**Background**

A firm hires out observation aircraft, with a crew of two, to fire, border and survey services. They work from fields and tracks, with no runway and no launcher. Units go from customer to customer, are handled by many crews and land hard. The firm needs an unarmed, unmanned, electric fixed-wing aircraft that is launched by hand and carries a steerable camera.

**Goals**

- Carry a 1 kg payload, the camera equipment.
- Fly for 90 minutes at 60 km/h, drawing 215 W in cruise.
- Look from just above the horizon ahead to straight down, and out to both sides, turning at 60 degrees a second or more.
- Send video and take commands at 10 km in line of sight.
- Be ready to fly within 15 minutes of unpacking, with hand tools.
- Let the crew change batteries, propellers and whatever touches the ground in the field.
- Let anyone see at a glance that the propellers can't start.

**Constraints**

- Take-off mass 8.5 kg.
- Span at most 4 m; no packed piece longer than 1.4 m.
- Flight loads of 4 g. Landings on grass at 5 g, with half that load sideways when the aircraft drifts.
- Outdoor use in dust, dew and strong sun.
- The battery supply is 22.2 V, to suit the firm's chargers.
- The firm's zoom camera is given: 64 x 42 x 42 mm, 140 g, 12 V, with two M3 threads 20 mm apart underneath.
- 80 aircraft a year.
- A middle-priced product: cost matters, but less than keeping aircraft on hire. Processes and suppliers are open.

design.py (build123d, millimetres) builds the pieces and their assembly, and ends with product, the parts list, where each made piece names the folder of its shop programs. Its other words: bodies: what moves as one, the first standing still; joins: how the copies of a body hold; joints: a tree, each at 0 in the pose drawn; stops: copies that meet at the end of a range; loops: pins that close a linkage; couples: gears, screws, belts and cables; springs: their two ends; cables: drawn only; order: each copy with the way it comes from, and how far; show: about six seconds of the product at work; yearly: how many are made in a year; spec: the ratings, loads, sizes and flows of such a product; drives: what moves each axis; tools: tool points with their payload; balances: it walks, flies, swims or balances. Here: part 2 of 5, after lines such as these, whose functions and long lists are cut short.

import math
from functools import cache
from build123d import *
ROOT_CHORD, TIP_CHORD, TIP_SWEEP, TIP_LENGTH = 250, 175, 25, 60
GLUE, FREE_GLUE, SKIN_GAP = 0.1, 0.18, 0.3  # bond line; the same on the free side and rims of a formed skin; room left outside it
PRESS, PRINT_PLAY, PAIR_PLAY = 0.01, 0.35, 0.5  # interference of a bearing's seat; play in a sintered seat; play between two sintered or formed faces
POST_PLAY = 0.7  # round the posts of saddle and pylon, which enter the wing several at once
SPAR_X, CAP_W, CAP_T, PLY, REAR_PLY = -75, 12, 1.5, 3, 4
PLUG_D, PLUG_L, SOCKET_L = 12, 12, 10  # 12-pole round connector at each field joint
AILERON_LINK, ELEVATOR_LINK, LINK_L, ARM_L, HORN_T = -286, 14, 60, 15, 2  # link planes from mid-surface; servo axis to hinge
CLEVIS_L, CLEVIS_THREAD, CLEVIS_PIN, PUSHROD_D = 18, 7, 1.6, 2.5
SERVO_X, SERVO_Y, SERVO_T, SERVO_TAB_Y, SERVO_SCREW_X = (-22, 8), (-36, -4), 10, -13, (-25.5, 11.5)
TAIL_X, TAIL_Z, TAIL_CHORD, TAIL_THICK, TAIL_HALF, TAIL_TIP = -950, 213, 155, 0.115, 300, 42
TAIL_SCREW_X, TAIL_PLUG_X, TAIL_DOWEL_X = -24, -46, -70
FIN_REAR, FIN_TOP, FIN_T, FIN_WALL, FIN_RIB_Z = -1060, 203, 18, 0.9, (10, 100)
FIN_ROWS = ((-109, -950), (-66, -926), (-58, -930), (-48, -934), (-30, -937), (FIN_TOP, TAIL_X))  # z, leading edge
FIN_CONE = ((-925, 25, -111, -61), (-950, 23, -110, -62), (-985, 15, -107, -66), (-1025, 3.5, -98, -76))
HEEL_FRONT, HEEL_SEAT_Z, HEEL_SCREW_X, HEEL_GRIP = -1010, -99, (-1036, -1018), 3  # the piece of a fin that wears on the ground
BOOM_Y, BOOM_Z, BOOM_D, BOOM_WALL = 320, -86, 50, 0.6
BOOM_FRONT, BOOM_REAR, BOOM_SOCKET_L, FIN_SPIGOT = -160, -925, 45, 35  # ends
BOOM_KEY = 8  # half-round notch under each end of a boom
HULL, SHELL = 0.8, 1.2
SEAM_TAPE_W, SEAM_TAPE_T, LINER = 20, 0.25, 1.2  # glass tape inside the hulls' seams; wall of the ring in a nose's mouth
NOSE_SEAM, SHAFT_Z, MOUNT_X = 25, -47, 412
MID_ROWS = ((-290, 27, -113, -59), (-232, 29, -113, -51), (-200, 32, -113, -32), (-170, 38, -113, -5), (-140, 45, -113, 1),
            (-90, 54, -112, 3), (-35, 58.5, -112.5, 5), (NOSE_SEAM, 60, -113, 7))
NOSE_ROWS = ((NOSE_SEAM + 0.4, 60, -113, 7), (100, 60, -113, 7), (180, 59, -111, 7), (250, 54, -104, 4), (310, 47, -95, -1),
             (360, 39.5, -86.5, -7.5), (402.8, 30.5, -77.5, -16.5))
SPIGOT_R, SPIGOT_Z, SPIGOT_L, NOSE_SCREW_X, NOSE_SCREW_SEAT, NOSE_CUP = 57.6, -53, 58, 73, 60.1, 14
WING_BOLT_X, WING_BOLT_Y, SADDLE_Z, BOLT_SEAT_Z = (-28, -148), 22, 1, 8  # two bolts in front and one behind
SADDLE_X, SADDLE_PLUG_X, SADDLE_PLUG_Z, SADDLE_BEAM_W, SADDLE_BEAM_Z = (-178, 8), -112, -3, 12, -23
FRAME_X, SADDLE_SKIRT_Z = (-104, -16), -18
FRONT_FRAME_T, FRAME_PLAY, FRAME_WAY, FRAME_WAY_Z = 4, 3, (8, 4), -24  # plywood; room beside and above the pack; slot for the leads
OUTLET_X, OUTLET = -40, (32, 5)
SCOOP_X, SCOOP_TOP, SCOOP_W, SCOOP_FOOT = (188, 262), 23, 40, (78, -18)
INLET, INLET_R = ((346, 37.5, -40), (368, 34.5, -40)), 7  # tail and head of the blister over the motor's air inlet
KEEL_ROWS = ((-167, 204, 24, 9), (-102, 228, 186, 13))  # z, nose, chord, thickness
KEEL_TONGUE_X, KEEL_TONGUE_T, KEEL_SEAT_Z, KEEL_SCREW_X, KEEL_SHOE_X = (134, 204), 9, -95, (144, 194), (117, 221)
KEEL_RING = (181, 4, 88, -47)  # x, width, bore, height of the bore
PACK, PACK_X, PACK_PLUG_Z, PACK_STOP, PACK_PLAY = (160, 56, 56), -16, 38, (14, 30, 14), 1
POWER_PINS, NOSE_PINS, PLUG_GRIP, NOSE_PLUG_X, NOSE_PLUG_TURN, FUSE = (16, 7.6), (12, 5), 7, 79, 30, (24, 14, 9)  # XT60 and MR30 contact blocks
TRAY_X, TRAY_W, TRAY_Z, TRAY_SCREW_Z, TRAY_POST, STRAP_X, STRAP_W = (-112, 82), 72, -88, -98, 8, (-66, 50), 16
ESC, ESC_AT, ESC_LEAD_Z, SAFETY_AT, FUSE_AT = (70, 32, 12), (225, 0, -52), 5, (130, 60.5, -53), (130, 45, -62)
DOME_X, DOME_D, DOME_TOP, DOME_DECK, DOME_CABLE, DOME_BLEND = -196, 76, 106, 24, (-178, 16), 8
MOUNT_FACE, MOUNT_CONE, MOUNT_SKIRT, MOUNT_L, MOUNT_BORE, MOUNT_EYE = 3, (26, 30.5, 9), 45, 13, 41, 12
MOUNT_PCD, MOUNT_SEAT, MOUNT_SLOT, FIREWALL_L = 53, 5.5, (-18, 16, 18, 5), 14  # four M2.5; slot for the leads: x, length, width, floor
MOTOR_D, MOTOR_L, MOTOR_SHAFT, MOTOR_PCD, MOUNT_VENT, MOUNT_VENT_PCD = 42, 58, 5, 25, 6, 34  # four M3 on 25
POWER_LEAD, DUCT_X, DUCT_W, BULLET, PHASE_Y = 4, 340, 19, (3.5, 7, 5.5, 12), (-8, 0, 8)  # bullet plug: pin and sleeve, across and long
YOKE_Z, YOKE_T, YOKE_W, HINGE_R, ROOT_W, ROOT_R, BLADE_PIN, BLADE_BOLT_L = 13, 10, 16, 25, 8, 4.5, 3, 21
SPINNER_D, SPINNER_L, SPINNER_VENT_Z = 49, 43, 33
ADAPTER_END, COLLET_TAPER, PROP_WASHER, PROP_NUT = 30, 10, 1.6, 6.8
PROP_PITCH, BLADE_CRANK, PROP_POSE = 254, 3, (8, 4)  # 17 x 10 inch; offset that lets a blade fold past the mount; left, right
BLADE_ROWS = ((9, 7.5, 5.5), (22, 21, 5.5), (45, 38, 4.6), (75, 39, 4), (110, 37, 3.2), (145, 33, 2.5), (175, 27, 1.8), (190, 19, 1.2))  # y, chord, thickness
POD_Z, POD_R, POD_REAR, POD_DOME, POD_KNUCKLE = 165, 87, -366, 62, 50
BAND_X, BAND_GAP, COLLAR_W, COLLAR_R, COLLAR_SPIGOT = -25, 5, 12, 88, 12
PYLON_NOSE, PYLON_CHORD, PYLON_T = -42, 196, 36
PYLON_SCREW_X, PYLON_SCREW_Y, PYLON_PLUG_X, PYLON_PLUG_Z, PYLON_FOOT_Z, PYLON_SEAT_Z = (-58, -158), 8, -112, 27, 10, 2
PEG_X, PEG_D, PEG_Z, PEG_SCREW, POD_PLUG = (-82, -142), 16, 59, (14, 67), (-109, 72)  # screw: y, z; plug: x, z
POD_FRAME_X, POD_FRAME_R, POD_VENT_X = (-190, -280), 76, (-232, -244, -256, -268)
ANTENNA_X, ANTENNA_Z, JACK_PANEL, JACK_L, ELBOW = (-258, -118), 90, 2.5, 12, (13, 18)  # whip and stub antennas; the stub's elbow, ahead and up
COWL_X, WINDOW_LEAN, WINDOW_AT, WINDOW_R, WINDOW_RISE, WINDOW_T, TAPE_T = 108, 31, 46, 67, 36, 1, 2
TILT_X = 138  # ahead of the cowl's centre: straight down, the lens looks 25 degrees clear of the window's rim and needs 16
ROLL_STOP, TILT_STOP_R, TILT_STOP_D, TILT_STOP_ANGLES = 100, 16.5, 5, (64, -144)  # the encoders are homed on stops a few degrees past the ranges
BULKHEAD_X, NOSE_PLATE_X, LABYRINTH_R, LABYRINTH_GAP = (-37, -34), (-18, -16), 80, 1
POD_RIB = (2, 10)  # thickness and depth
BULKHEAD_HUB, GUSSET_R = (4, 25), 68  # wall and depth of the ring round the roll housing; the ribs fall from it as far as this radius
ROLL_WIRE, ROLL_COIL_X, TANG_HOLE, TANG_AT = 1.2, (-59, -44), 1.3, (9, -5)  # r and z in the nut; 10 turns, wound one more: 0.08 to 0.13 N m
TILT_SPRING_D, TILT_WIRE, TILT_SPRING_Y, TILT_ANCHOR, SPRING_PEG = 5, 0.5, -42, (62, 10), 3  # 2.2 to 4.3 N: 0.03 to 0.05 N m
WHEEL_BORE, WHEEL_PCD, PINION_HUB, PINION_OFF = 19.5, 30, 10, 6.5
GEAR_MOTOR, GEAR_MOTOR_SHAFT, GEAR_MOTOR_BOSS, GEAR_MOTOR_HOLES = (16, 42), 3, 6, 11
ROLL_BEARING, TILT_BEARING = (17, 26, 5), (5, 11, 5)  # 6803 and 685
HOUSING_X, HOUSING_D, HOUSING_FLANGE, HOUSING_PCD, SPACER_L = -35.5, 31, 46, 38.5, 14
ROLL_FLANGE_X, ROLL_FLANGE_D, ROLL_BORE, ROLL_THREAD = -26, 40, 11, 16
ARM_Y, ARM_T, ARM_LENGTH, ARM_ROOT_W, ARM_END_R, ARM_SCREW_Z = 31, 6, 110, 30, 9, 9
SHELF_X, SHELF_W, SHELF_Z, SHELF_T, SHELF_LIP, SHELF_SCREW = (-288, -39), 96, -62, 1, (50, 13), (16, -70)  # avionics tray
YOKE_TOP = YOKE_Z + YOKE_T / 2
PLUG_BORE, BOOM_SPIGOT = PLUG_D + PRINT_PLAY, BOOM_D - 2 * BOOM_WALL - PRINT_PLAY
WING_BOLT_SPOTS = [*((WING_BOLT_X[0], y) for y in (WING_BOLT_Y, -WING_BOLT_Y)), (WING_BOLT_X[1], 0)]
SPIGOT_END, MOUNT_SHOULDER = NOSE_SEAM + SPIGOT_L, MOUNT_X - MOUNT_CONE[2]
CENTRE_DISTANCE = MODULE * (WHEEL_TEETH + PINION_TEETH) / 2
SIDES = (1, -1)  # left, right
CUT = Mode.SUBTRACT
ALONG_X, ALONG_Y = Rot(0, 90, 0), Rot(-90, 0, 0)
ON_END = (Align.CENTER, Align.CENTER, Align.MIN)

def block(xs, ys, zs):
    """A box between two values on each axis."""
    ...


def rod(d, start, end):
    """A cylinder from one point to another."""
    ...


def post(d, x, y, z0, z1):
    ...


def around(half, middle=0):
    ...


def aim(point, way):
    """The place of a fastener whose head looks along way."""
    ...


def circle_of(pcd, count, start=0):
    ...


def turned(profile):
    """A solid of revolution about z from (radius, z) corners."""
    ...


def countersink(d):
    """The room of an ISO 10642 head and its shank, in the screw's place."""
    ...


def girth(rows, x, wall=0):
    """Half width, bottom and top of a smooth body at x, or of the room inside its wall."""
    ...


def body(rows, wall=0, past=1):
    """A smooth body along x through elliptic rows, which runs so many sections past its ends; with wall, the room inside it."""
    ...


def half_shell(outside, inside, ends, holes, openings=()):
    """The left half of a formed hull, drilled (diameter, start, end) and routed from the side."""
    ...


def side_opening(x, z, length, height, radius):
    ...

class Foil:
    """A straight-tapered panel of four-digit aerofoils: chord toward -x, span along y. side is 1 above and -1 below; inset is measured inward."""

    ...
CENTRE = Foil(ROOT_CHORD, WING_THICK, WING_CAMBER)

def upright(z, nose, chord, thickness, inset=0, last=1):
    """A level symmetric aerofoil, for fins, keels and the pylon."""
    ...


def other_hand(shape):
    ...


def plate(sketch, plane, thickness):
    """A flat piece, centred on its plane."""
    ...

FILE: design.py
@cache
def make_servo_case():
    with BuildPart() as piece:
        add(block(SERVO_X, SERVO_Y, around(SERVO_T / 2)))
        fillet(piece.edges().filter_by(Axis.Y), 1)
        add(block((SERVO_SCREW_X[0] - 2.5, SERVO_SCREW_X[1] + 2.5), (SERVO_TAB_Y, SERVO_TAB_Y + 1.5), (-4, 4)))
        add([rod(2.4, (x, SERVO_TAB_Y - 1, 0), (x, SERVO_TAB_Y + 2, 0)) for x in SERVO_SCREW_X], mode=CUT)
        add(rod(5.05, (0, SERVO_Y[1] - 6, 0), (0, 0, 0)), mode=CUT)
    return piece.part


@cache
def make_servo_arm():
    with BuildPart() as piece:
        with BuildSketch(Plane.XZ):
            Circle(4)
            Polygon((-3.2, 0), (-2.4, -ARM_L), (2.4, -ARM_L), (3.2, 0), align=None)
            with Locations((0, -ARM_L)):
                Circle(2.4)
                Circle(CLEVIS_PIN / 2 + 0.025, mode=CUT)
        extrude(amount=HORN_T / 2, both=True)
        add([rod(5, (0, SERVO_Y[1] - 5.9, 0), (0, 0, 0)), rod(7.5, (0, SERVO_Y[1] + 0.05, 0), (0, 0, 0))])
    return piece.part


@cache
def make_clevis():
    """Pin at the origin, thread toward +x."""
    with BuildPart() as piece:
        add([rod(4.6, (0, -2.5, 0), (0, 2.5, 0)), block((0, 11), (-2.5, 2.5), (-2.3, 2.3)), rod(4.4, (10, 0, 0), (CLEVIS_L, 0, 0))])
        add(block((-3, 9), around(HORN_T / 2 + 0.1), (-3, 3)), mode=CUT)
        add([rod(CLEVIS_PIN, (0, -3, 0), (0, 3, 0)), rod(PUSHROD_D, (CLEVIS_L - CLEVIS_THREAD - 1, 0, 0), (CLEVIS_L, 0, 0))], mode=CUT)
    return piece.part


PUSHROD_L = LINK_L - 2 * (CLEVIS_L - CLEVIS_THREAD)


def make_pushrod():
    return turned([(0, 0), (PUSHROD_D / 2, 0), (PUSHROD_D / 2, -PUSHROD_L), (0, -PUSHROD_L)])


# ---------------------------------------------------------------- fuselages
def mid_openings():
    """The wing's seat, and the outlet of the cooling air."""
    lead, front = 6.5, 1.5
    seat = [Vector(x, 0, CENTRE.z(x, 0, -1, -SKIN_GAP - 0.1)) for x in range(-14, -200, -20)]
    foot, nose = Vector(front - lead, 0, seat[0].Z + 0.5), Vector(front, 0, seat[0].Z + 0.5 + lead)
    edges = [Edge.make_spline(seat), Edge.make_line(seat[0], foot), Edge.make_tangent_arc(foot, (1, 0, 0), nose)]
    edges += Wire.make_polygon([nose, (front, 0, 24), (seat[-1].X, 0, 24), seat[-1]], close=False).edges()
    return [Face(Wire(edges)), side_opening(OUTLET_X, SPIGOT_Z + 2, OUTLET[1], OUTLET[0], 2.2)]


@cache
def make_left_mid_shell():
    return half_shell(body(MID_ROWS), body(MID_ROWS, HULL), (MID_ROWS[0][0], NOSE_SEAM), [], mid_openings())


@cache
def make_right_mid_shell():
    return other_hand(make_left_mid_shell())


def lining(rows, xs, zs=(-130, 30), ys=(-70, 70), inset=0):
    """A slice of the room inside a hull, one bond line from it."""
    return body(rows, HULL + GLUE + inset) & block(xs, ys, zs)


def seam_strip(rows, xs, side, thickness=SEAM_TAPE_T, width=SEAM_TAPE_W):
    """A strip inside a hull's top (side 1) or belly seam.."""
    with BuildPart() as piece:
        add(lining(rows, xs, (SPIGOT_Z - 20, side * 130), around(width / 2)))
        add(body(rows, HULL + GLUE + thickness), mode=CUT)
    return piece.part


@cache
def make_mid_top_tape():
    return seam_strip(MID_ROWS, (MID_ROWS[0][0] + BOOM_SOCKET_L + 1, SADDLE_X[0] - 1), 1)


@cache
def make_mid_belly_tape():
    return seam_strip(MID_ROWS, (MID_ROWS[0][0] + BOOM_SOCKET_L + 1, NOSE_SEAM - 15), -1)


@cache
def make_nose_top_tape():
    return seam_strip(NOSE_ROWS, (SCOOP_X[1] - 21, DUCT_X - 1), 1)


@cache
def make_nose_belly_tape():
    return seam_strip(NOSE_ROWS, (KEEL_SHOE_X[1] + 1, MOUNT_SHOULDER - FIREWALL_L - 1), -1)


def tape_relief(half, low, high, side=-1):
    """What a frame in an elliptic hull leaves free for the seam's tape, as y and z."""
    depth = SEAM_TAPE_T + GLUE
    with BuildSketch() as plan:
        with Locations((0, high if side > 0 else low)):
            Rectangle(SEAM_TAPE_W + 1, 10)
        with Locations((0, (low + high) / 2)):
            Ellipse(half - depth, (high - low) / 2 - depth, mode=CUT)
    return plan.sketch


@cache
def make_saddle():
    """Closes the hull under the wing."""
    (rear, front), gap = SADDLE_X, SKIN_GAP + 0.1
    with BuildPart() as room:
        add(lining(MID_ROWS, (rear - 1, front + 1), (SADDLE_SKIRT_Z - 1, 30), inset=SHELL + 0.2))
        add([CENTRE.solid(-70, 70, -gap - 2), block((-20, 2), (-70, 70), (-2, 30))], mode=CUT)
    with BuildPart() as piece:
        add(lining(MID_ROWS, (rear, front), (SADDLE_SKIRT_Z, 30)))
        add([CENTRE.solid(-70, 70, -gap), block((-ROOT_CHORD, gap), (-70, 70), (0, 30)), room.part], mode=CUT)
        for x in WING_BOLT_X:  # cross beams, with legs down the hull's sides
            add(lining(MID_ROWS, around(SADDLE_BEAM_W / 2, x), (SADDLE_BEAM_Z, CENTRE.z(x, 0, -1, -1.2)), inset=0.05))
            add(lining(MID_ROWS, around(2, x), (SPIGOT_Z + 5, SADDLE_BEAM_Z + 1), inset=0.08) - rod(2 * girth(MID_ROWS, x)[0] - 12, (x - 3, 0, SPIGOT_Z - 6), (x + 3, 0, SPIGOT_Z - 6)))
        for x, y in WING_BOLT_SPOTS:
            add(post(12, x, y, SADDLE_SKIRT_Z + 6, SADDLE_Z))
            add(post(6, x, y, SADDLE_Z - 11, SADDLE_Z), mode=CUT)
        add(post(PLUG_D + 4, SADDLE_PLUG_X, 0, SADDLE_PLUG_Z - 10, CENTRE.z(SADDLE_PLUG_X, 0, -1, -1.1)))
        add(post(PLUG_BORE, SADDLE_PLUG_X, 0, -20, 0), mode=CUT)
    return piece.part


@cache
def hull_frame(x, thickness):
    """A closed ring: the bar over the pack keeps the hull from racking. The battery tray slides in its slot.."""
    half, low, high = girth(MID_ROWS, x - thickness / 2, HULL + GLUE)
    bay, floor, roof = PACK[1] / 2 + FRAME_PLAY, TRAY_Z - PLY - 4, TRAY_Z + PACK[2] + FRAME_PLAY
    with BuildSketch() as plan:
        with Locations((0, (low + high) / 2)):
            Ellipse(half, (high - low) / 2)
        with Locations((0, SADDLE_SKIRT_Z - GLUE)):
            Rectangle(4 * half, 40, align=(Align.CENTER, Align.MIN), mode=CUT)
        with Locations((0, floor)):
            RectangleRounded(2 * bay, roof - floor, 3, align=(Align.CENTER, Align.MIN), mode=CUT)
        with Locations((0, FRAME_WAY_Z)):
            SlotOverall(*FRAME_WAY, mode=CUT)
        with Locations((0, TRAY_Z - PLY)):
            Rectangle(TRAY_W + 0.8, PLY + 0.5, align=(Align.CENTER, Align.MIN), mode=CUT)
        with Locations(*[(y, SPIGOT_Z) for y in around((half + bay) / 2)]):
            SlotOverall(34, half - bay - 12, rotation=90, mode=CUT)
        add(tape_relief(half, low, high), mode=CUT)
    return plate(plan.sketch, Plane.YZ, thickness)


def make_rear_frame():
    return hull_frame(FRAME_X[0], PLY)


def make_front_frame():
    return hull_frame(FRAME_X[1], FRONT_FRAME_T)


@cache
def make_boom_socket():
    """Holds the boom where it leaves the hull.."""
    rear = MID_ROWS[0][0]
    with BuildPart() as piece:
        add(lining(MID_ROWS, (rear, rear + BOOM_SOCKET_L)))
        add(rod(BOOM_D + PRINT_PLAY, (rear - 1, 0, BOOM_Z), (BOOM_FRONT, 0, BOOM_Z)), mode=CUT)
    return piece.part


def boom_key(x, way):
    """Stands in the notch at one end of the boom, which runs from x toward way."""
    return post(BOOM_KEY - PRINT_PLAY, x, 0, BOOM_Z - BOOM_D, BOOM_Z - BOOM_D / 2 + 2) & rod(BOOM_D - 0.1, (x - way / 2, 0, BOOM_Z), (x + way * BOOM_KEY, 0, BOOM_Z))


@cache
def make_boom_frame():
    """Holds the boom's front end under the wing's rear bolt, so that the thin hull carries little bending."""
    with BuildPart() as piece:
        add(lining(MID_ROWS, (BOOM_FRONT, BOOM_FRONT + PLY), (-130, SADDLE_SKIRT_Z - PAIR_PLAY)))
        add(rod(BOOM_SPIGOT, (BOOM_FRONT - 12, 0, BOOM_Z), (BOOM_FRONT, 0, BOOM_Z)))
        chamfer(piece.edges().group_by(Axis.X)[0], 0.6)
        add(boom_key(BOOM_FRONT, -1))
        add(Pos(BOOM_FRONT, 0, 0) * plate(tape_relief(*girth(MID_ROWS, BOOM_FRONT, HULL + GLUE + 0.05)), Plane.YZ, 2 * PLY + 2), mode=CUT)
        add([rod(d, (BOOM_FRONT - 13, 0, z), (BOOM_FRONT + 5, 0, z)) for d, z in ((BOOM_SPIGOT - 3.2, BOOM_Z), (26, -40))], mode=CUT)
    return piece.part


def flat_plug_room(pins, wall, y0, y1):
    """A box round the contact block of a flat connector, which mates along y."""
    return block(around(pins[0] / 2 + wall), (y0, y1), around(pins[1] / 2 + wall))


FACING_AHEAD = Rot(0, 0, -90)
NOSE_PLUG = Pos(NOSE_PLUG_X, 0, SPIGOT_Z) * Rot(NOSE_PLUG_TURN, 0, 0) * Pos(0, 0, SPIGOT_R - 7) * FACING_AHEAD
PACK_PLUG = Pos(PACK[0] / 2, 0, PACK_PLUG_Z) * FACING_AHEAD  # on the pack
NOSE_AXIS, MOUTH_R = Pos(0, 0, SPIGOT_Z) * ALONG_X, NOSE_ROWS[0][1] - HULL - GLUE


@cache
def make_spigot():
    """Bonded in the mid fuselage."""
    bore, end = SPIGOT_R - 1.5, SPIGOT_END
    rear, floor = girth(MID_ROWS, NOSE_SEAM - 14, HULL + GLUE)[0] - 0.05, SPIGOT_Z - SPIGOT_R + 0.7
    with BuildPart() as piece:
        add(NOSE_AXIS * turned([(bore, NOSE_SEAM - 14), (rear, NOSE_SEAM - 14), (MOUTH_R, NOSE_SEAM), (SPIGOT_R, NOSE_SEAM), (SPIGOT_R, end - 3), (SPIGOT_R - 0.5, end), (bore, end)]))
        add([Pos(NOSE_SEAM + 28, 0, SPIGOT_Z) * Rot(a, 0, 0) * post(30, 0, 0, 50, 65) for a in (55, 130, 230, 305)], mode=CUT)  # none where a landing bears, above and below
        for j in SIDES:
            add(rod(10, (NOSE_SCREW_X, j * (SPIGOT_R - 8), SPIGOT_Z), (NOSE_SCREW_X, j * (SPIGOT_R - 0.4), SPIGOT_Z)))
            add(rod(5, (NOSE_SCREW_X, j * 45, SPIGOT_Z), (NOSE_SCREW_X, j * 60, SPIGOT_Z)), mode=CUT)
        add(block((end - TRAY_POST, end), (-6, 6), (floor + 0.4, TRAY_Z - PLY)))
        add([block((NOSE_SEAM, end - 1), around(0.6, y), (floor, TRAY_SCREW_Z + 2)) for y in around(4.5)])  # the webs take the pack's push
        add(NOSE_PLUG * flat_plug_room(NOSE_PINS, 3.4, -12, 0))
        add(NOSE_PLUG * flat_plug_room(NOSE_PINS, 1.2 + PRINT_PLAY / 2, -19, 1), mode=CUT)
        add([rod(d, (end - TRAY_POST, 0, TRAY_SCREW_Z), (x, 0, TRAY_SCREW_Z)) for d, x in ((4, end - 2), (3.4, end))], mode=CUT)  # the insert is drawn against a shoulder
    return piece.part


@cache
def make_nose_liner():
    """One ring in the nose's mouth takes the spigot's prying off the seams; its tongues lap them further on, and its cups take the nose screws."""
    mouth, bore = NOSE_ROWS[0][0], MOUTH_R - LINER
    with BuildPart() as piece:
        add(NOSE_AXIS * turned([(bore + 0.3, mouth), (MOUTH_R, mouth), (MOUTH_R, SPIGOT_END + 2), (bore, SPIGOT_END + 2), (bore, mouth + 1)]))
        for side, end in ((1, KEEL_RING[0] - KEEL_RING[1]), (-1, KEEL_SHOE_X[0] - 1)):
            add(seam_strip(NOSE_ROWS, (SPIGOT_END, end), side, LINER + 0.1) & body(NOSE_ROWS, HULL + GLUE + 0.05))
        for j in SIDES:
            cup = aim((NOSE_SCREW_X, j * NOSE_SCREW_SEAT, SPIGOT_Z), (0, j, 0))
            add(cup * turned([(0, -2), (NOSE_CUP / 2, -2), (NOSE_CUP / 2, 0.4), (NOSE_CUP / 2 - 1.5, 1.2), (5, 1.2), (4.2, 0), (0, 0)]))
            add(cup * post(4.5, 0, 0, -4, 1), mode=CUT)
        add(NOSE_AXIS * post(2 * bore, 0, 0, mouth, SPIGOT_END + 1), mode=CUT)
    return piece.part


def nose_form(wall=0):
    """The nose with the blister of the motor's air inlet on its left side."""
    tail, head = map(Vector, INLET)
    r, length = INLET_R - wall, (head - tail).length
    with BuildPart() as blister:
        with BuildSketch(Plane.XZ):
            with BuildLine():
                Polyline((0, length + r), (0, 0), (2 - wall, 0), (r, length))
                RadiusArc((r, length), (0, length + r), -r)
            make_face()
        revolve(axis=Axis.Z)
    return body(NOSE_ROWS, wall) + aim(tail, head - tail) * blister.part


def nose_holes():
    x, y, z = INLET[1]
    return [(NOSE_CUP + PAIR_PLAY, (NOSE_SCREW_X, 62, SPIGOT_Z), (NOSE_SCREW_X, 53, SPIGOT_Z)), (5, (x + 9, y + 5.5, z), (x + 1, y + 1, z))]


def keel_notch():
    """The sliver of the belly in which the keel shoe's sole stands."""
    x, (rear, front) = sum(KEEL_TONGUE_X) / 2, (girth(NOSE_ROWS, k)[1] for k in KEEL_TONGUE_X)
    length = KEEL_TONGUE_X[1] - KEEL_TONGUE_X[0]
    tilt = Pos(x, 0, girth(NOSE_ROWS, x)[1] + 2.4) * Rot(0, -math.degrees(math.atan2(front - rear, length)), 0)
    return tilt * side_opening(0, -10, length + 22, 20, 6.5)


def nose_openings(side):
    """The mouth under the scoop and the notch for the keel; on the outer half (side 1), the seat of the safety socket."""
    return [side_opening(sum(SCOOP_X) / 2 - 12, 12.5, 52, 20, 6.5), keel_notch()] + [side_opening(SAFETY_AT[0], SAFETY_AT[2], 20.6, 10.6, 2.2)] * (side > 0)


@cache
def nose_shell(side):
    return half_shell(nose_form(), nose_form(HULL), (NOSE_ROWS[0][0], NOSE_ROWS[-1][0]), nose_holes(), nose_openings(side))


def make_left_outer_nose_shell():
    return nose_shell(1)


def make_left_inner_nose_shell():
    return other_hand(nose_shell(-1))


def make_right_inner_nose_shell():
    return nose_shell(-1)


def make_right_outer_nose_shell():
    return other_hand(nose_shell(1))


def scoop(inset, front):
    """The air scoop's hood, as a drafted bar along x."""
    with BuildPart() as piece:
        with BuildSketch(Plane.YZ.offset(SCOOP_X[0] + inset)) as plan:
            foot, top = SCOOP_FOOT[0] / 2 - inset, SCOOP_W / 2 - inset
            Polygon((-foot, SCOOP_FOOT[1]), (foot, SCOOP_FOOT[1]), (top, SCOOP_TOP - inset), (-top, SCOOP_TOP - inset), align=None)
            fillet(plan.vertices().group_by(Axis.Y)[-1], 5 - inset)
        extrude(amount=front - SCOOP_X[0] - inset)
    return piece.part


@cache
def make_scoop():
    with BuildPart() as piece:
        add(scoop(0, SCOOP_X[1]))
        add([scoop(1.6, SCOOP_X[1] + 1), body(NOSE_ROWS, -FREE_GLUE)], mode=CUT)
    return piece.part


MOTOR_AXIS, MOUNT_HOLES = Pos(MOUNT_X, 0, SHAFT_Z) * ALONG_X, circle_of(MOUNT_PCD, 4, 45)


@cache
def make_firewall():
    """The motor mount is screwed to it. The motor's leads run in its duct, past the whole bell, and its baffle keeps their loops off the bell's end.."""
    bore, shaft, front = MOUNT_SKIRT + PRINT_PLAY, Pos(0, 0, SHAFT_Z), MOUNT_SHOULDER
    floor = shaft * rod(bore + 2, (DUCT_X, 0, 0), (front - 7, 0, 0))
    with BuildPart() as piece:
        add(lining(NOSE_ROWS, (front - FIREWALL_L, front)))
        add(lining(NOSE_ROWS, (DUCT_X, front - 1), (SHAFT_Z + 10, 30), around(DUCT_W / 2 + SHELL), inset=0.05))
        add(block((DUCT_X - 1, MOUNT_X), around(DUCT_W / 2), (SHAFT_Z, 30)) - floor, mode=CUT)
        add(shaft * rod(bore + 1, (DUCT_X, 0, 0), (DUCT_X + SHELL, 0, 0)))
        add(shaft * rod(bore, (DUCT_X + SHELL, 0, 0), (MOUNT_X, 0, 0)), mode=CUT)
        add([MOTOR_AXIS * place * post(9, 0, 0, DUCT_X - MOUNT_X - 1, DUCT_X - MOUNT_X + 2) for place in circle_of(27, 6, 30)], mode=CUT)
        add([MOTOR_AXIS * place * post(3.5, 0, 0, front - MOUNT_X - 7, 0) for place in MOUNT_HOLES], mode=CUT)
    return piece.part


@cache
def make_keel_shoe():
    """A box for the keel's tongue."""
    xs, (rear, front), half = KEEL_SHOE_X, KEEL_TONGUE_X, (KEEL_TONGUE_T + PRINT_PLAY) / 2
    with BuildPart() as piece:
        add(lining(NOSE_ROWS, xs, (-120, -90), (-24, 24)))
        add(body(NOSE_ROWS, HULL + GLUE + 1.5), mode=CUT)
        add((body(NOSE_ROWS) & block((rear - 4, front + 4), (-9, 9), (-120, -100))) - body(NOSE_ROWS, 2))  # sole
        add(lining(NOSE_ROWS, (rear - 2.5, front + 2.5), (-120, KEEL_SEAT_Z + 2.5), around(half + 2.5), inset=0.6))
        add([lining(NOSE_ROWS, around(1, x), (-120, KEEL_SEAT_Z - 3), (-23, 23), inset=0.6) for x in (rear + 3, rear + 25, front - 3)])
        x, width, bore, z = KEEL_RING
        add(lining(NOSE_ROWS, around(width / 2, x), inset=0.03) - rod(bore, (x - width, 0, z), (x + width, 0, z)))
        add([post(9, x, 0, KEEL_SEAT_Z, KEEL_SEAT_Z + 8) for x in KEEL_SCREW_X])
        add([block((rear - PAIR_PLAY / 2, front + PAIR_PLAY / 2), around(half), (-120, KEEL_SEAT_Z)), *(post(4, x, 0, KEEL_SEAT_Z, KEEL_SEAT_Z + 9) for x in KEEL_SCREW_X)], mode=CUT)
    return piece.part


@cache
def make_controller_shelf():
    """Carries the speed controller in the draught from the scoop.."""
    (x, _, _), xs = ESC_AT, around(ESC[0] / 2 - 10, ESC_AT[0])
    edge = [(k, girth(NOSE_ROWS, k, HULL + GLUE + 0.05)[0]) for k in (xs[0], x, xs[1])]
    with BuildSketch() as plan:
        Polygon(*[(k, -y) for k, y in edge], *edge[::-1], align=None)
        with Locations(*[(x, y) for y in around(ESC[1] / 2 + 18)]):
            SlotOverall(34, 20, mode=CUT)
        with Locations(*[(x, y) for y in around(ESC[1] / 2 + 0.6)]):
            Rectangle(STRAP_W + 1, 3, mode=CUT)
    return plate(plan.sketch, Plane.XY, PLY)


@cache
def make_left_socket_holder():
    """Takes the safety socket, and the avionics' fuse under its ledge.."""
    x, y, z = SAFETY_AT
    with BuildPart() as piece:
        add(lining(NOSE_ROWS, around(16, x), around(11, z), (y - 12, 70)))
        add([block(around(17, x), (y - 13, y - 4.5), (z + j * 7, z + j * 12)) for j in SIDES], mode=CUT)
        add(block(around(FUSE[0] / 2, x), (FUSE_AT[1] - FUSE[1] / 2, y - 4), (FUSE_AT[2], z - 6.5)))
        add(Pos(SAFETY_AT) * flat_plug_room(POWER_PINS, 1.2 + PRINT_PLAY / 2, -20, 5), mode=CUT)
    return piece.part


def make_right_socket_holder():
    return other_hand(make_left_socket_holder())


@cache
def make_keel():
    with BuildPart() as piece:
        add(Solid.make_loft([upright(*row) for row in KEEL_ROWS], ruled=True))
        add(body(NOSE_ROWS, -SKIN_GAP), mode=CUT)
        add(block(KEEL_TONGUE_X, around(KEEL_TONGUE_T / 2), (-116, KEEL_SEAT_Z)))  # its tongue takes a crabbed landing at 7 MPa
        chamfer(piece.edges().group_by(Axis.Z)[-1], 0.6)
        for x in KEEL_SCREW_X:
            add([post(3.4, x, 0, -170, KEEL_SEAT_Z), post(6, x, 0, -170, KEEL_SEAT_Z - 6)], mode=CUT)
    return piece.part


@cache
def make_boom():
    with BuildPart() as piece:
        with BuildSketch(Plane.YZ):
            Circle(BOOM_D / 2)
            Circle(BOOM_D / 2 - BOOM_WALL, mode=CUT)
        extrude(amount=BOOM_FRONT - BOOM_REAR)
        add([post(BOOM_KEY, x, 0, -BOOM_D, 0) for x in (0, BOOM_FRONT - BOOM_REAR)], mode=CUT)
    return piece.part


def fin_blade(rows, inset=0, last=1):
    return Solid.make_loft([upright(z, nose, nose - FIN_REAR, FIN_T, inset, last) for z, nose in rows], ruled=True)


@cache
def make_fin():
    def lead(z):
        (z0, x0), (z1, x1) = FIN_ROWS[-2:]
        return z, x0 + (x1 - x0) * (z - z0) / (z1 - z0)

    cone, spigot = FIN_CONE[::-1], BOOM_SPIGOT
    with BuildPart() as piece:
        add(fin_blade(FIN_ROWS))
        add(body(cone, past=0))
        add(rod(spigot, (BOOM_REAR - 1, 0, BOOM_Z), (BOOM_REAR + FIN_SPIGOT, 0, BOOM_Z)))
        chamfer(piece.edges().group_by(Axis.X)[-1], 0.6)
        add(boom_key(BOOM_REAR, 1))
        add(fin_blade([(-104, -952), (-64, -938), FIN_ROWS[-2], lead(FIN_RIB_Z[0])], FIN_WALL + 0.5, 0.86), mode=CUT)
        for low, high in ((FIN_RIB_Z[0] + 1, FIN_RIB_Z[1]), (FIN_RIB_Z[1] + 1, FIN_TOP - 9)):
            add(fin_blade([lead(low), lead(high)], FIN_WALL, 0.88), mode=CUT)
        add(body(cone[1:], 1.6) & block((FIN_REAR, BOOM_REAR - 4), (-30, 30), (-120, -50)), mode=CUT)
        add(rod(spigot - 2.6, (BOOM_REAR - 5, 0, BOOM_Z), (BOOM_REAR + FIN_SPIGOT, 0, BOOM_Z)), mode=CUT)
        add(post(PLUG_BORE, TAIL_X + TAIL_PLUG_X, 0, 0, FIN_TOP), mode=CUT)
        add([post(5, TAIL_X + TAIL_SCREW_X, 0, FIN_TOP - 10, FIN_TOP), post(4 + PRINT_PLAY, TAIL_X + TAIL_DOWEL_X, 0, FIN_TOP - 8, FIN_TOP)], mode=CUT)
        add(fin_blade(FIN_ROWS[:2], 0.5, 0.9) & block((FIN_REAR, HEEL_FRONT + 2), (-20, 20), (-106, HEEL_SEAT_Z + 8)))  # seat of the heel
        add(block((FIN_REAR - 1, HEEL_FRONT), (-20, 20), (-120, HEEL_SEAT_Z)), mode=CUT)
        add([post(4, x, 0, HEEL_SEAT_Z - 1, HEEL_SEAT_Z + 6.5) for x in HEEL_SCREW_X], mode=CUT)
    return piece.part


@cache
def make_fin_heel():
    """Wears on the ground in the fin's place."""
    with BuildPart() as piece:
        add(fin_blade(FIN_ROWS[:2]) & block((FIN_REAR - 1, HEEL_FRONT - SKIN_GAP), (-20, 20), (-120, HEEL_SEAT_Z)))
        for x in HEEL_SCREW_X:
            add([post(3.4, x, 0, -121, HEEL_SEAT_Z + 1), post(6, x, 0, -121, HEEL_SEAT_Z - HEEL_GRIP)], mode=CUT)
    return piece.part


@cache
def make_battery_tray():
    with BuildPart() as piece:
        with BuildSketch():
            with Locations((sum(TRAY_X) / 2, 0)):
                RectangleRounded(TRAY_X[1] - TRAY_X[0], TRAY_W, 6)
            with Locations(*[(x, j * (PACK[1] / 2 + 0.6)) for x in STRAP_X for j in SIDES]):
                Rectangle(STRAP_W + 1, 3, mode=CUT)
            with Locations((sum(STRAP_X) / 2, 0)):
                SlotOverall(84, 36, mode=CUT)
        extrude(amount=-PLY)
    return piece.part


@cache
def make_battery_stop():
    """Behind the pack.."""
    length, width, height = PACK_STOP
    with BuildPart() as piece:
        add([block((0, length), around(width / 2), (0, PLY)), block((0, PLY), around(width / 2), (0, height))])
        for y in around(width / 3):
            with BuildSketch(Plane.XZ.offset(y)):
                Polygon((1, 1), (length, 1), (length, PLY), (PLY, height), (1, height), align=None)
            extrude(amount=1, both=True)
    return piece.part


@cache
def make_tray_latch():
    """Ahead of the pack."""
    lip, z = SPIGOT_END - PACK_X - PACK[0] / 2 - PACK_PLAY, TRAY_SCREW_Z - TRAY_Z
    with BuildPart() as piece:
        add(make_battery_stop())
        add([block((1, lip + PLY), around(PACK_STOP[1] / 2), (0, PLY)), block((lip, lip + PLY), around(PACK_STOP[1] / 2), (z - 5, 1))])
        add(rod(3.4, (lip - 1, 0, z), (lip + PLY + 1, 0, z)), mode=CUT)
    return piece.part


@cache
def make_strap(width, height):
    """Round a unit and the plywood under it."""
    with BuildPart() as piece:
        with BuildSketch(Plane.YZ):
            with Locations((0, (height - PLY) / 2)):
                RectangleRounded(width + 2, height + PLY + 2, 1)
                Rectangle(width, height + PLY, mode=CUT)
        extrude(amount=STRAP_W / 2, both=True)
    return piece.part


def dome_shape(inset):
    with BuildPart() as piece:
        with BuildSketch(Plane.XZ):
            with Locations((0, 8)):
                Ellipse(DOME_D / 2 - inset, DOME_TOP - 8 - inset)
            split(bisect_by=Plane.YZ)
            split(bisect_by=Plane.XZ.offset(inset), keep=Keep.BOTTOM)
        revolve(axis=Axis.Z)
    return Pos(DOME_X, 0, 0) * piece.part


DOME_SCREWS = [Pos(DOME_X, 0, DOME_DECK - 3.5) * Rot(0, 0, a) * aim((DOME_D / 2 - 0.5, 0, 0), (1, 0, 0)) for a in (60, 180, 300)]

def make_dome():
    """Its skirt blends into the wing, and leaves the rear wing bolt free."""
    r, top, (rear, front) = DOME_D / 2, 2 * DOME_BLEND, (CENTRE.z(x, 0, 1) for x in around(DOME_D / 2, DOME_X))
    with BuildPart() as skirt:
        with BuildSketch(Plane.XZ):
            with BuildLine():
                Polyline((r - 4, top), (0, top), (0, -3), (r + DOME_BLEND, -3), (r + DOME_BLEND, 1.5))
                RadiusArc((r + DOME_BLEND, 1.5), (r - 4, top), 3 * DOME_BLEND)
            make_face()
        revolve(axis=Axis.Z)
    with BuildPart() as piece:
        add(dome_shape(0))
        add(Pos(DOME_X, 0, CENTRE.z(DOME_X, 0, 1)) * Rot(0, -math.degrees(math.atan2(front - rear, DOME_D)), 0) * skirt.part)
        add([dome_shape(SHELL), CENTRE.half(-50, 50, 1, -SKIN_GAP - 0.2, skirt=8), post(13, WING_BOLT_X[1], 0, 0, 40)], mode=CUT)
        add([place * solid for place in DOME_SCREWS for solid in (post(2.4, 0, 0, -3, 1), post(4.6, 0, 0, 0, 10))], mode=CUT)
    return piece.part


def make_dome_foot():
    """Bonded on the wing."""
    with BuildPart() as piece:
        add(dome_shape(SHELL + PAIR_PLAY / 2) & block(around(50, DOME_X), (-50, 50), (0, DOME_DECK)))
        add(post(DOME_D - 14, DOME_X, 0, -1, DOME_DECK - 1.5), mode=CUT)
        add(CENTRE.half(-50, 50, 1, -FREE_GLUE, skirt=8), mode=CUT)
        add([post(8, *DOME_CABLE, 0, 30), *(place * post(1.7, 0, 0, -8, 0) for place in DOME_SCREWS)], mode=CUT)
    return piece.part


# ---------------------------------------------------------------- propellers
def mount_profile():
    small, large, length = MOUNT_CONE
    return [(MOUNT_EYE / 2, 0), (small, 0), (large, -length), (MOUNT_SKIRT / 2, -length), (MOUNT_SKIRT / 2, 0.5 - MOUNT_L), (MOUNT_SKIRT / 2 - 0.5, -MOUNT_L),
            (MOUNT_BORE / 2, -MOUNT_L), (MOUNT_BORE / 2, -MOUNT_FACE - 0.5), (MOUNT_BORE / 2 - 0.5, -MOUNT_FACE), (MOUNT_EYE / 2, -MOUNT_FACE)]


def mount_slot():
    x, length, width, _ = MOUNT_SLOT
    with BuildSketch() as plan:
        with Locations((x, 0)):
            RectangleRounded(length, width, 3.5)
    return plan.sketch


@cache
def make_motor_mount():
    with BuildPart() as piece:
        add(turned(mount_profile()))
        with PolarLocations(MOTOR_PCD / 2, 4):
            CounterSinkHole(1.7, 3.4, counter_sink_angle=90)
        with PolarLocations(MOUNT_VENT_PCD / 2, 4, 45):
            Hole(MOUNT_VENT / 2)
        with Locations(*MOUNT_HOLES):
            CounterBoreHole(1.45, 2.5, MOUNT_SEAT)
        with BuildSketch(Plane.XY.offset(-MOUNT_SLOT[3])):
            add(mount_slot())
        extrude(amount=-MOUNT_L, mode=CUT)
    return piece.part


@cache
def make_motor_stator():
    """Face at z = 0."""
    with BuildPart() as piece:
        add(turned([(2.53, 0), (17, 0), (19, -2), (19, -11), (8, -11), (8, -16), (17.4, -16), (17.4, -50), (2.53, -50)]))
        with BuildSketch(Plane.XY.offset(-16)):
            with PolarLocations(14, 12):
                Rectangle(8, 2, mode=Mode.ADD)
        extrude(amount=-34, mode=CUT)
        with PolarLocations(MOTOR_PCD / 2, 4):
            Hole(1.5, 7)
    return piece.part


@cache
def make_motor_rotor():
    r, shaft = MOTOR_D / 2, MOTOR_SHAFT / 2
    with BuildPart() as piece:
        add(turned([(0, 20), (shaft, 20), (shaft, -50.1), (6, -50.1), (6, -54), (18, -54), (18, -12), (r, -12), (r, 3 - MOTOR_L), (r - 3, -MOTOR_L), (0, -MOTOR_L)]))
        with Locations(Pos(0, 0, -MOTOR_L)), PolarLocations(12, 6):
            Cylinder(3.5, 5, align=ON_END, mode=CUT)
    return piece.part


COLLET_NECK = YOKE_Z - YOKE_T / 2 - 0.5


def collet_r(z):
    return 4 + (COLLET_NECK - z) * math.tan(math.radians(COLLET_TAPER))


@cache
def make_prop_adapter():
    """A slit collet, which the propeller's nut draws into its cone: at 6 N m on the nut it holds 3 N m and 1200 N. The spinner's screw goes into its end."""
    bore = MOTOR_SHAFT / 2 - 0.02  # as drawn shut
    with BuildPart() as piece:
        add(turned([(bore, 1.5), (collet_r(1.5), 1.5), (4, COLLET_NECK), (4, ADAPTER_END), (1.5, ADAPTER_END), (1.5, ADAPTER_END - 9), (0, ADAPTER_END - 9), (0, 17), (bore, 17)]))
        with PolarLocations(0, 2, angular_range=180):
            Box(12, 0.6, 14, align=ON_END, mode=CUT)
    return piece.part


@cache
def make_collet_cone():
    return turned([(collet_r(2), 2), (8, 2), (8, YOKE_Z - YOKE_T / 2), (4, YOKE_Z - YOKE_T / 2), (4, COLLET_NECK)])


@cache
def make_yoke():
    """The floor of each fork is the shoulder that stops its blade open."""
    with BuildPart() as piece:
        with BuildSketch(Plane.YZ):
            SlotCenterToCenter(2 * HINGE_R, YOKE_T)
            with Locations((HINGE_R, 0), (-HINGE_R, 0)):
                Circle(BLADE_PIN / 2, mode=CUT)
        extrude(amount=YOKE_W / 2, both=True)
        with Locations((0, HINGE_R + YOKE_T / 2, 0), (0, -HINGE_R - YOKE_T / 2, 0)):
            Box(ROOT_W + 0.1, 2 * YOKE_T, 2 * YOKE_T, mode=CUT)
        Hole(4.05)
    return piece.part


@cache
def make_blade():
    """Hinge pin along x at the origin, span along y, thrust along z."""
    def section(y, chord, thickness):
        twist = min(math.atan(PROP_PITCH / (2 * math.pi * (HINGE_R + y))), math.radians(4 + 1.2 * y))
        ahead = max(chord / 2 * math.sin(twist) - 2, 0) + BLADE_CRANK * min(y / BLADE_ROWS[1][0], 1)
        return Pos(0, y, ahead) * Rot(0, math.degrees(twist), 0) * Rot(0, 0, 180) * Pos(chord / 2, 0, 0) * Foil(chord, thickness / chord, edge=0.6).section(0)

    with BuildPart() as piece:
        with BuildSketch(Plane.YZ):
            Circle(ROOT_R)
            Polygon((-ROOT_R, 0), (0, -ROOT_R), (13, -0.5), (13, ROOT_R), (-ROOT_R, ROOT_R), align=None)
            Circle(BLADE_PIN / 2, mode=CUT)
        extrude(amount=ROOT_W / 2, both=True)
        add(Solid.make_loft([section(*row) for row in BLADE_ROWS]))
    return piece.part


@cache
def make_spinner():
    with BuildPart() as piece:
        for inset, mode in ((0, Mode.ADD), (1.4, CUT)):
            with BuildSketch(Plane.XZ):
                with Locations((0, 1)):
                    Ellipse(SPINNER_D / 2 - inset, SPINNER_L - 1 - inset)
                split(bisect_by=Plane.YZ)
                split(bisect_by=Plane.XZ.offset(-1), keep=Keep.BOTTOM)
            revolve(axis=Axis.Z, mode=mode)
        add(post(12, 0, 0, YOKE_TOP + PROP_WASHER + PROP_NUT, SPINNER_L - 2.2))  # seats on the propeller's nut
        add([post(8 + PRINT_PLAY, 0, 0, 0, ADAPTER_END + 1), post(3.4, 0, 0, 0, SPINNER_L), post(6, 0, 0, ADAPTER_END + 6, SPINNER_L + 1)], mode=CUT)
        add(block(around(YOKE_W / 2 + 2), (-40, 40), (0, YOKE_TOP + 2.5)), mode=CUT)
        add([rod(4, (i * SPINNER_D / 2, 0, SPINNER_VENT_Z), (i * 8, 0, SPINNER_VENT_Z)) for i in SIDES], mode=CUT)
    return piece.part


# ---------------------------------------------------------------- pod
BAND_GRIP = 1.8  # from a band screw's head to its insert
BARREL_FRONT, COWL_REAR = BAND_X - BAND_GAP / 2 - COLLAR_W, BAND_X + BAND_GAP / 2 + COLLAR_W
WINDOW = Pos(COWL_X, 0, 0) * Rot(0, 90 + WINDOW_LEAN, 0) * Pos(0, 0, WINDOW_AT)
WINDOW_RIM = round(math.sqrt(POD_R ** 2 - WINDOW_AT ** 2)) - 1


def band_screws(x):
    return [Pos(x, 0, 0) * Rot(a, 0, 0) * Pos(0, 0, POD_R + 0.2) for a in (45, 135, 225, 315)]


BARREL_SCREWS, COWL_SCREWS = band_screws(BARREL_FRONT - COLLAR_SPIGOT / 2), band_screws(COWL_REAR + COLLAR_SPIGOT / 2)
PYLON_SCREWS = [(x, y) for x in PYLON_SCREW_X for y in around(PYLON_SCREW_Y)]


def make_pylon():
    def blade(z0, z1, inset=0, last=1):
        return Solid.extrude(Face(upright(z0, PYLON_NOSE, PYLON_CHORD, PYLON_T, inset, last)), (0, 0, z1 - z0))

    top, (x, z) = POD_Z - POD_R, POD_PLUG
    with BuildPart() as room:
        add(blade(0, top + 10, 1.2, 0.93))
        add(CENTRE.half(-30, 30, 1, -SKIN_GAP - 1.6), mode=CUT)
        add([post(9, x, y, 0, 30) for x, y in PYLON_SCREWS] + [post(PLUG_D + 8, PYLON_PLUG_X, 0, 0, PYLON_PLUG_Z + 9)], mode=CUT)
        add([solid for x in PEG_X for solid in (block(around(5.5, x), (-30, 30), (PEG_Z - 2, top + 10)), post(PEG_D + 4, x, 0, PEG_Z - 2, top + 10))], mode=CUT)
        add([block(around(2, x), (-30, 30), (z - 10, z)), post(PLUG_D + 4, x, 0, z - 10, z)], mode=CUT)
    with BuildPart() as piece:
        add(blade(1, top + 6))
        add([room.part, CENTRE.half(-30, 30, 1, -SKIN_GAP - 0.1), rod(2 * (POD_R + SKIN_GAP + 0.1), (0, 0, POD_Z), (-300, 0, POD_Z))], mode=CUT)
        add([post(9, x, y, PYLON_FOOT_Z, 25) for x, y in PYLON_SCREWS])
        add([post(5, x, y, 0, PYLON_FOOT_Z + 11) for x, y in PYLON_SCREWS] + [post(PLUG_BORE, PYLON_PLUG_X, 0, 0, PYLON_PLUG_Z + PLUG_L)], mode=CUT)
        add(post(PLUG_D + 4 + POST_PLAY, PYLON_PLUG_X, 0, 0, PYLON_PLUG_Z), mode=CUT)
        add([post(PLUG_BORE, x, 0, z - PLUG_L, z), *(post(PEG_D + PAIR_PLAY, k, 0, PEG_Z, top + 10) for k in PEG_X)], mode=CUT)
        add([rod(d, (x, y, PEG_SCREW[1]), (x, 25, PEG_SCREW[1])) for x in PEG_X for d, y in ((4.5, 0), (8, PEG_SCREW[0]))], mode=CUT)
    return piece.part


def capsule(wall, mouth, end, knuckle):
    """A cylinder about x from its open mouth to a dished end; with wall, the room inside it, which runs past the mouth."""
    way, depth = math.copysign(1, end - mouth), POD_DOME if knuckle < POD_R else POD_R
    shoulder, r = end - way * depth, POD_R - wall
    with BuildPart() as piece:
        with BuildSketch():
            with BuildLine():
                start, tip_at = mouth - way * 8 * (wall > 0), (end - way * wall, 0)
                Polyline(tip_at, (start, 0), (start, r), (shoulder, r))
                if knuckle < POD_R:  # the knuckle runs into a flatter crown
                    turn = 2 * math.degrees(math.atan((POD_R - depth) / (POD_R + depth - 2 * knuckle)))
                    bend = JernArc((shoulder, r), (way, 0), knuckle - wall, -way * turn)
                    TangentArc(bend @ 1, tip_at, tangent=bend % 1)
                else:
                    TangentArc((shoulder, r), tip_at, tangent=(way, 0))
            make_face()
        revolve(axis=Axis.X)
    return Rot(180, 0, 0) * piece.part


def barrel_form(wall=0):
    return capsule(wall, BARREL_FRONT, POD_REAR, POD_KNUCKLE)


def barrel_holes():
    """Band screws, antennas, pegs, socket and vents."""
    def radial(d, place):
        return d, tuple((place * Pos(0, 0, 2)).position), tuple((place * Pos(0, 0, -4)).position)

    spots = [*((12.5, x, 0) for x in ANTENNA_X), *((PEG_D + PAIR_PLAY, x, 180) for x in PEG_X), (PLUG_D + 1, POD_PLUG[0], 180), *((6, x, 200) for x in POD_VENT_X)]
    return [radial(3.4, place) for place in BARREL_SCREWS[2:]] + [radial(d, Pos(x, 0, 0) * Rot(a, 0, 0) * Pos(0, 0, POD_R)) for d, x, a in spots]


@cache
def make_left_barrel_shell():
    return half_shell(barrel_form(), barrel_form(HULL), (POD_REAR - 1, BARREL_FRONT + 1), barrel_holes())


def make_right_barrel_shell():
    return other_hand(make_left_barrel_shell())


POD_LINING = POD_R - HULL - GLUE


def pod_strip(xs, half, side, thickness, r=POD_LINING):
    """A patch on the inside of the barrel, at the top (side 1) or the bottom."""
    return ALONG_X * turned([(r - thickness, xs[0]), (r, xs[0]), (r, xs[1]), (r - thickness, xs[1])]) & block((-400, 400), around(half), (0, side * 100))


def make_barrel_tape():
    """Laps the seam from the bulkhead, round the rear end, to the foot.."""
    with BuildPart() as piece:
        add(barrel_form(HULL + GLUE))
        add(block((POD_REAR, BARREL_FRONT - COLLAR_SPIGOT - 2), around(SEAM_TAPE_W / 2), (-100, 100)), mode=Mode.INTERSECT)
        add([barrel_form(HULL + GLUE + SEAM_TAPE_T), block((PEG_X[1] - 25, 0), (-20, 20), (-100, 0)), *(post(12.5, x, 0, 0, 100) for x in ANTENNA_X)], mode=CUT)
    return piece.part


PEG_FLAT = PEG_D / 2 - 0.6


def make_pod_foot():
    """Two pegs stand in the pylon."""
    z, length = PEG_SCREW[1] - POD_Z, POD_Z - PEG_Z - POD_LINING + 3
    peg = turned([(0, 0), (PEG_D / 2 - 1, 0), (PEG_D / 2, 1), (PEG_D / 2, length), (0, length)])
    with BuildPart() as piece:
        add(pod_strip((PEG_X[1] - 24, PEG_X[0] + 24), 30, -1, 2))
        add([sleeve(POD_LINING - 9, 8, x - 2, x + 2) & block(around(3, x), (-28, 28), (-100, 0)) for x in PEG_X])  # ribs
        add(post(PLUG_D + 4, POD_PLUG[0], 0, 1 - POD_LINING, POD_PLUG[1] + SOCKET_L - POD_Z))
        add([Pos(x, 0, PEG_Z - POD_Z) * Rot(0, 0, -90) * peg for x in PEG_X])
        add([rod(d, (x, y, z), (x, 10, z)) for x in PEG_X for d, y in ((5, -3), (8, PEG_FLAT))] + [post(PLUG_BORE, POD_PLUG[0], 0, -100, 0)], mode=CUT)
    return piece.part


@cache
def make_pod_frame():
    """The avionics tray slides in its notches.."""
    with BuildSketch() as plan:
        Circle(POD_LINING)
        Circle(POD_FRAME_R, mode=CUT)
        add([tape_relief(POD_LINING, *around(POD_LINING), side) for side in SIDES], mode=CUT)
        with Locations((0, SHELF_Z - SHELF_T)):
            Rectangle(SHELF_W + 0.6, SHELF_T + 0.4, align=(Align.CENTER, Align.MIN), mode=CUT)
    return plate(plan.sketch, Plane.YZ, PLY)


@cache
def make_antenna_seat():
    with BuildPart() as piece:
        add(pod_strip(around(15), SEAM_TAPE_W / 2, 1, 2, POD_LINING - SEAM_TAPE_T - GLUE))
        add(post(12, 0, 0, POD_R - 4, ANTENNA_Z))
        add([post(6.35 + PRINT_PLAY, 0, 0, 70, 100), post(9 + PAIR_PLAY, 0, 0, 70, ANTENNA_Z - JACK_PANEL)], mode=CUT)
    return piece.part


def make_antenna_pad():
    with BuildPart() as piece:
        with BuildSketch(Plane.XY.offset(POD_R - 3)):
            with Locations((-8, 0)):
                RectangleRounded(68, 30, 6)
            Circle(6 + PRINT_PLAY / 2, mode=CUT)
        extrude(amount=ANTENNA_Z - POD_R + 3)
        add(rod(2 * (POD_R + SKIN_GAP), (-50, 0, 0), (50, 0, 0)), mode=CUT)
    return piece.part


def collar(x, way, seat, screws):
    """The visible ring at one side of the band, with its spigot toward way and a boss for each screw."""
    inner, outer, end = x - way * COLLAR_W, x, x + way * COLLAR_SPIGOT
    with BuildPart() as piece:
        add(ALONG_X * turned([(COLLAR_R - 0.8, inner), (COLLAR_R, inner + way * 0.8), (COLLAR_R, outer), (seat, outer), (seat, end - way * 0.5),
                              (seat - 0.5, end), (seat - 1.2, end), (seat - 1.2, outer - way * 1.5), (COLLAR_R - 1.5, outer - way * 2.5), (COLLAR_R - 1.5, inner)]))
        add([place * post(8, 0, 0, -8, -BAND_GRIP) for place in screws])
        add([place * post(4, 0, 0, -9, 0) for place in screws], mode=CUT)
    return piece.part


def sleeve(r, wall, x0, x1):
    """A ring about the pod's axis."""
    return ALONG_X * turned([(r, x0), (r + wall, x0), (r + wall, x1), (r, x1)])


ROLL_MOTOR = Pos(BULKHEAD_X[0], 0, CENTRE_DISTANCE) * ALONG_X
HOUSING_SCREWS = [Pos(BULKHEAD_X[1], 0, 0) * ALONG_X * place for place in circle_of(HOUSING_PCD, 3)]


def gear_motor_screws(motor, wall):
    return [motor * Pos(0, y, wall) for y in around(GEAR_MOTOR_HOLES / 2)]


def make_bulkhead():
    """The band's fixed ring; carries the roll bearings, the roll motor and the avionics tray. Both pilots are cut in one set-up, which fixes the mesh.

    Its deep hub and ribs hold the overhung camera head square to the labyrinth."""
    (rear, front), (hub_wall, hub_depth) = BULKHEAD_X, BULKHEAD_HUB
    back, hub_back, hub_r, rim = front - SHELL - POD_RIB[1], front - hub_depth, HOUSING_FLANGE / 2 + 0.4, POD_LINING - 0.6
    with BuildPart() as rib:
        with BuildSketch(Plane.XZ):
            Polygon((front - 1, hub_r + 1), (front - 1, rim), (back, rim), (back, GUSSET_R), (hub_back, hub_r + hub_wall), (hub_back, hub_r + 1), align=None)
        extrude(amount=POD_RIB[0] / 2, both=True)
    with BuildPart() as piece:
        add(collar(BARREL_FRONT + 0.2, -1, POD_R - HULL - 0.3, BARREL_SCREWS))
        add(rod(2 * COLLAR_R - 2, (front - 1.2, 0, 0), (front, 0, 0)))
        add([rod(HOUSING_FLANGE + 4, (rear, 0, 0), (front, 0, 0)), ROLL_MOTOR * post(GEAR_MOTOR[0] + 4, 0, 0, 0, 2)])
        add([Rot(j * a, 0, 0) * rib.part for a in (30, ROLL_STOP, 150) for j in SIDES])
        add([sleeve(hub_r, hub_wall, hub_back, front - 1), sleeve(LABYRINTH_R + LABYRINTH_GAP, SHELL, front, BAND_X)])
        add([rod(8, (SHELF_X[1], y, SHELF_SCREW[1]), (front + 2, y, SHELF_SCREW[1])) for y in around(SHELF_SCREW[0])])
        add([Rot(a, 0, 0) * block((front - 1, front + 7), (-2, 2), (66, 78)) for a in around(ROLL_STOP)])  # roll stops
        add([rod(4, (SHELF_X[1], y, SHELF_SCREW[1]), (front + 3, y, SHELF_SCREW[1])) for y in around(SHELF_SCREW[0])], mode=CUT)
        add([rod(HOUSING_D + 0.1, (rear, 0, 0), (HOUSING_X, 0, 0)), rod(ROLL_BEARING[1] - 3, (rear, 0, 0), (front, 0, 0))], mode=CUT)
        add([place * countersink(3) for place in HOUSING_SCREWS], mode=CUT)
        add([ROLL_MOTOR * post(GEAR_MOTOR_BOSS + 0.1, 0, 0, 0, front - rear), *(place * post(2.4, 0, 0, 0, front - rear) for place in gear_motor_screws(ROLL_MOTOR, 0))], mode=CUT)
    return piece.part


ARM_ROOT_X = TILT_X - ARM_LENGTH
ARM_SCREWS = [aim((ARM_ROOT_X - 4, j * (ARM_Y + ARM_T / 2), z), (-1, 0, 0)) for j in SIDES for z in around(ARM_SCREW_Z)]


def spring_peg(x, y, z):
    """A headed peg for an eye of the tilt spring, from y outward."""
    return rod(SPRING_PEG, (x, y, z), (x, TILT_SPRING_Y - 1, z)) + rod(SPRING_PEG + 1.5, (x, TILT_SPRING_Y - 1, z), (x, TILT_SPRING_Y - 2.2, z))


def make_nose_plate():
    """The band's turning ring; carries the gimbal's arms and the cowl."""
    (rear, front), seat = NOSE_PLATE_X, ROLL_FLANGE_X + 4
    with BuildPart() as piece:
        add(collar(COWL_REAR, 1, POD_R - SHELL - 0.3, COWL_SCREWS))
        add(rod(2 * COLLAR_R - 2, (front - 1.4, 0, 0), (front, 0, 0)))
        add(sleeve(LABYRINTH_R - SHELL, SHELL, BULKHEAD_X[1] + LABYRINTH_GAP, rear + 1))  # labyrinth; a knock on the cowl closes its gap and spares the bearings
        add([rod(ROLL_FLANGE_D, (seat, 0, 0), (front + POD_RIB[1], 0, 0)), block((front - 1, front + 6), around(ARM_Y), around(ARM_ROOT_W / 2 - 1.4))])
        add([Rot(a, 0, 0) * block((front - 1, front + POD_RIB[1]), around(POD_RIB[0] / 2), (ROLL_FLANGE_D / 2 - 1, POD_R - 2)) for a in range(0, 360, 60)])
        add(block((rear - 11, rear + 1), (-2, 2), (66, LABYRINTH_R - 0.5)))  # lug of the roll stops
        for j in SIDES:
            y = j * (ARM_Y + ARM_T / 2)
            add(block((front - 1, ARM_ROOT_X + 2), around(4.6, y), around(ARM_ROOT_W / 2 - 1.4)))
            add(block((ARM_ROOT_X, ARM_ROOT_X + 3), around((ARM_T + PRINT_PLAY) / 2, y), (-20, 20)), mode=CUT)
            add(block((front, ARM_ROOT_X - 6), around(3.4, y), (-4, 4)) + block((front + 4, ARM_ROOT_X - 6), around(6, y), (-4, 4)), mode=CUT)
        x, z = TILT_ANCHOR
        add([block((ARM_ROOT_X - 8, x + 3), (-ARM_Y - ARM_T - 0.3, TILT_SPRING_Y + 1.2), around(3, z)), spring_peg(x, TILT_SPRING_Y + 2, z)])
        add([place * solid for place in ARM_SCREWS for solid in (post(3.4, 0, 0, -5, 0), post(6.4, 0, 0, 0, 50))], mode=CUT)
        add(rod(ROLL_THREAD + PRINT_PLAY, (seat - 1, 0, 0), (0, 0, 0)), mode=CUT)
        add([ALONG_X * place * post(4, 0, 0, seat, 0) for place in circle_of(WHEEL_PCD, 3)], mode=CUT)
    return piece.part


def make_cowl():
    with BuildPart() as room:
        add(capsule(SHELL, COWL_REAR, COWL_X + POD_R, POD_R))
        add(WINDOW * post(200, 0, 0, -2, 60), mode=CUT)
    with BuildPart() as piece:
        add(capsule(0, COWL_REAR, COWL_X + POD_R, POD_R))
        add([room.part, WINDOW * post(200, 0, 0, 0, 60)], mode=CUT)
        add(WINDOW * post(2 * WINDOW_R - 0.5, 0, 0, -3, 1), mode=CUT)
        add([place * post(8, 0, 0, -1, 0) for place in COWL_SCREWS])
        add([place * post(3.4, 0, 0, -3, 1) for place in COWL_SCREWS], mode=CUT)
    return piece.part


def make_window_tape():
    """Closed-cell foam with adhesive on both faces: it seals by its bond, and is cut through to change the window."""
    with BuildPart() as piece:
        with BuildSketch():
            Circle(WINDOW_RIM)
            Circle(WINDOW_R, mode=CUT)
        extrude(amount=TAPE_T)
    return piece.part


def window_form(rise, radius):
    """The inside of the window (rise 0) or its outside: a spherical cap on a flat flange."""
    sphere = (WINDOW_R ** 2 + WINDOW_RISE ** 2) / (2 * WINDOW_RISE)
    with BuildPart() as piece:
        with BuildSketch(Plane.XZ):
            with Locations((0, WINDOW_RISE - sphere)):
                Circle(sphere + rise)
            split(bisect_by=Plane.XZ, keep=Keep.BOTTOM)
            with Locations((0, rise - 2)):
                Rectangle(2 * radius, 4)
            split(bisect_by=Plane.YZ)
        revolve(axis=Axis.Z)
    return piece.part


def make_window():
    with BuildPart() as piece:
        add(window_form(WINDOW_T, WINDOW_RIM - 1))
        add(window_form(0, WINDOW_RIM + 5), mode=CUT)
    return piece.part


# ---------------------------------------------------------------- gimbal
HOUSING_DEPTH = 2 * ROLL_BEARING[2] + SPACER_L
JOURNAL_END = HOUSING_X - HOUSING_DEPTH + 0.5
ROLL_NUT_L = 8


def housing_profile():
    bore, body_r, flange, end = (ROLL_BEARING[1] - PRESS) / 2, HOUSING_D / 2, HOUSING_FLANGE / 2, -HOUSING_DEPTH - 2
    return [(bore, -0.5), (bore + 0.5, 0), (body_r - 0.3, 0), (body_r, -0.3), (body_r, -1.5), (flange, -1.5), (flange, -6.5), (body_r, -6.5),
            (body_r, end + 0.5), (body_r - 0.5, end), (bore - 1.5, end), (bore - 1.5, -HOUSING_DEPTH), (bore, -HOUSING_DEPTH)]


def make_roll_housing():
    with BuildPart() as piece:
        add(turned(housing_profile()))
        with PolarLocations(HOUSING_PCD / 2, 3):
            Hole(1.5)  # M3
        with PolarLocations(HOUSING_PCD / 2, 3, 60):
            Hole(TANG_HOLE / 2)  # the roll spring takes the one nearest a full turn of wind
    return piece.part


OUTER_SPACER, INNER_SPACER = (ROLL_BEARING[1] - 3, ROLL_BEARING[1] - 0.1), (ROLL_BEARING[0] + 0.1, WHEEL_BORE)  # inside, outside
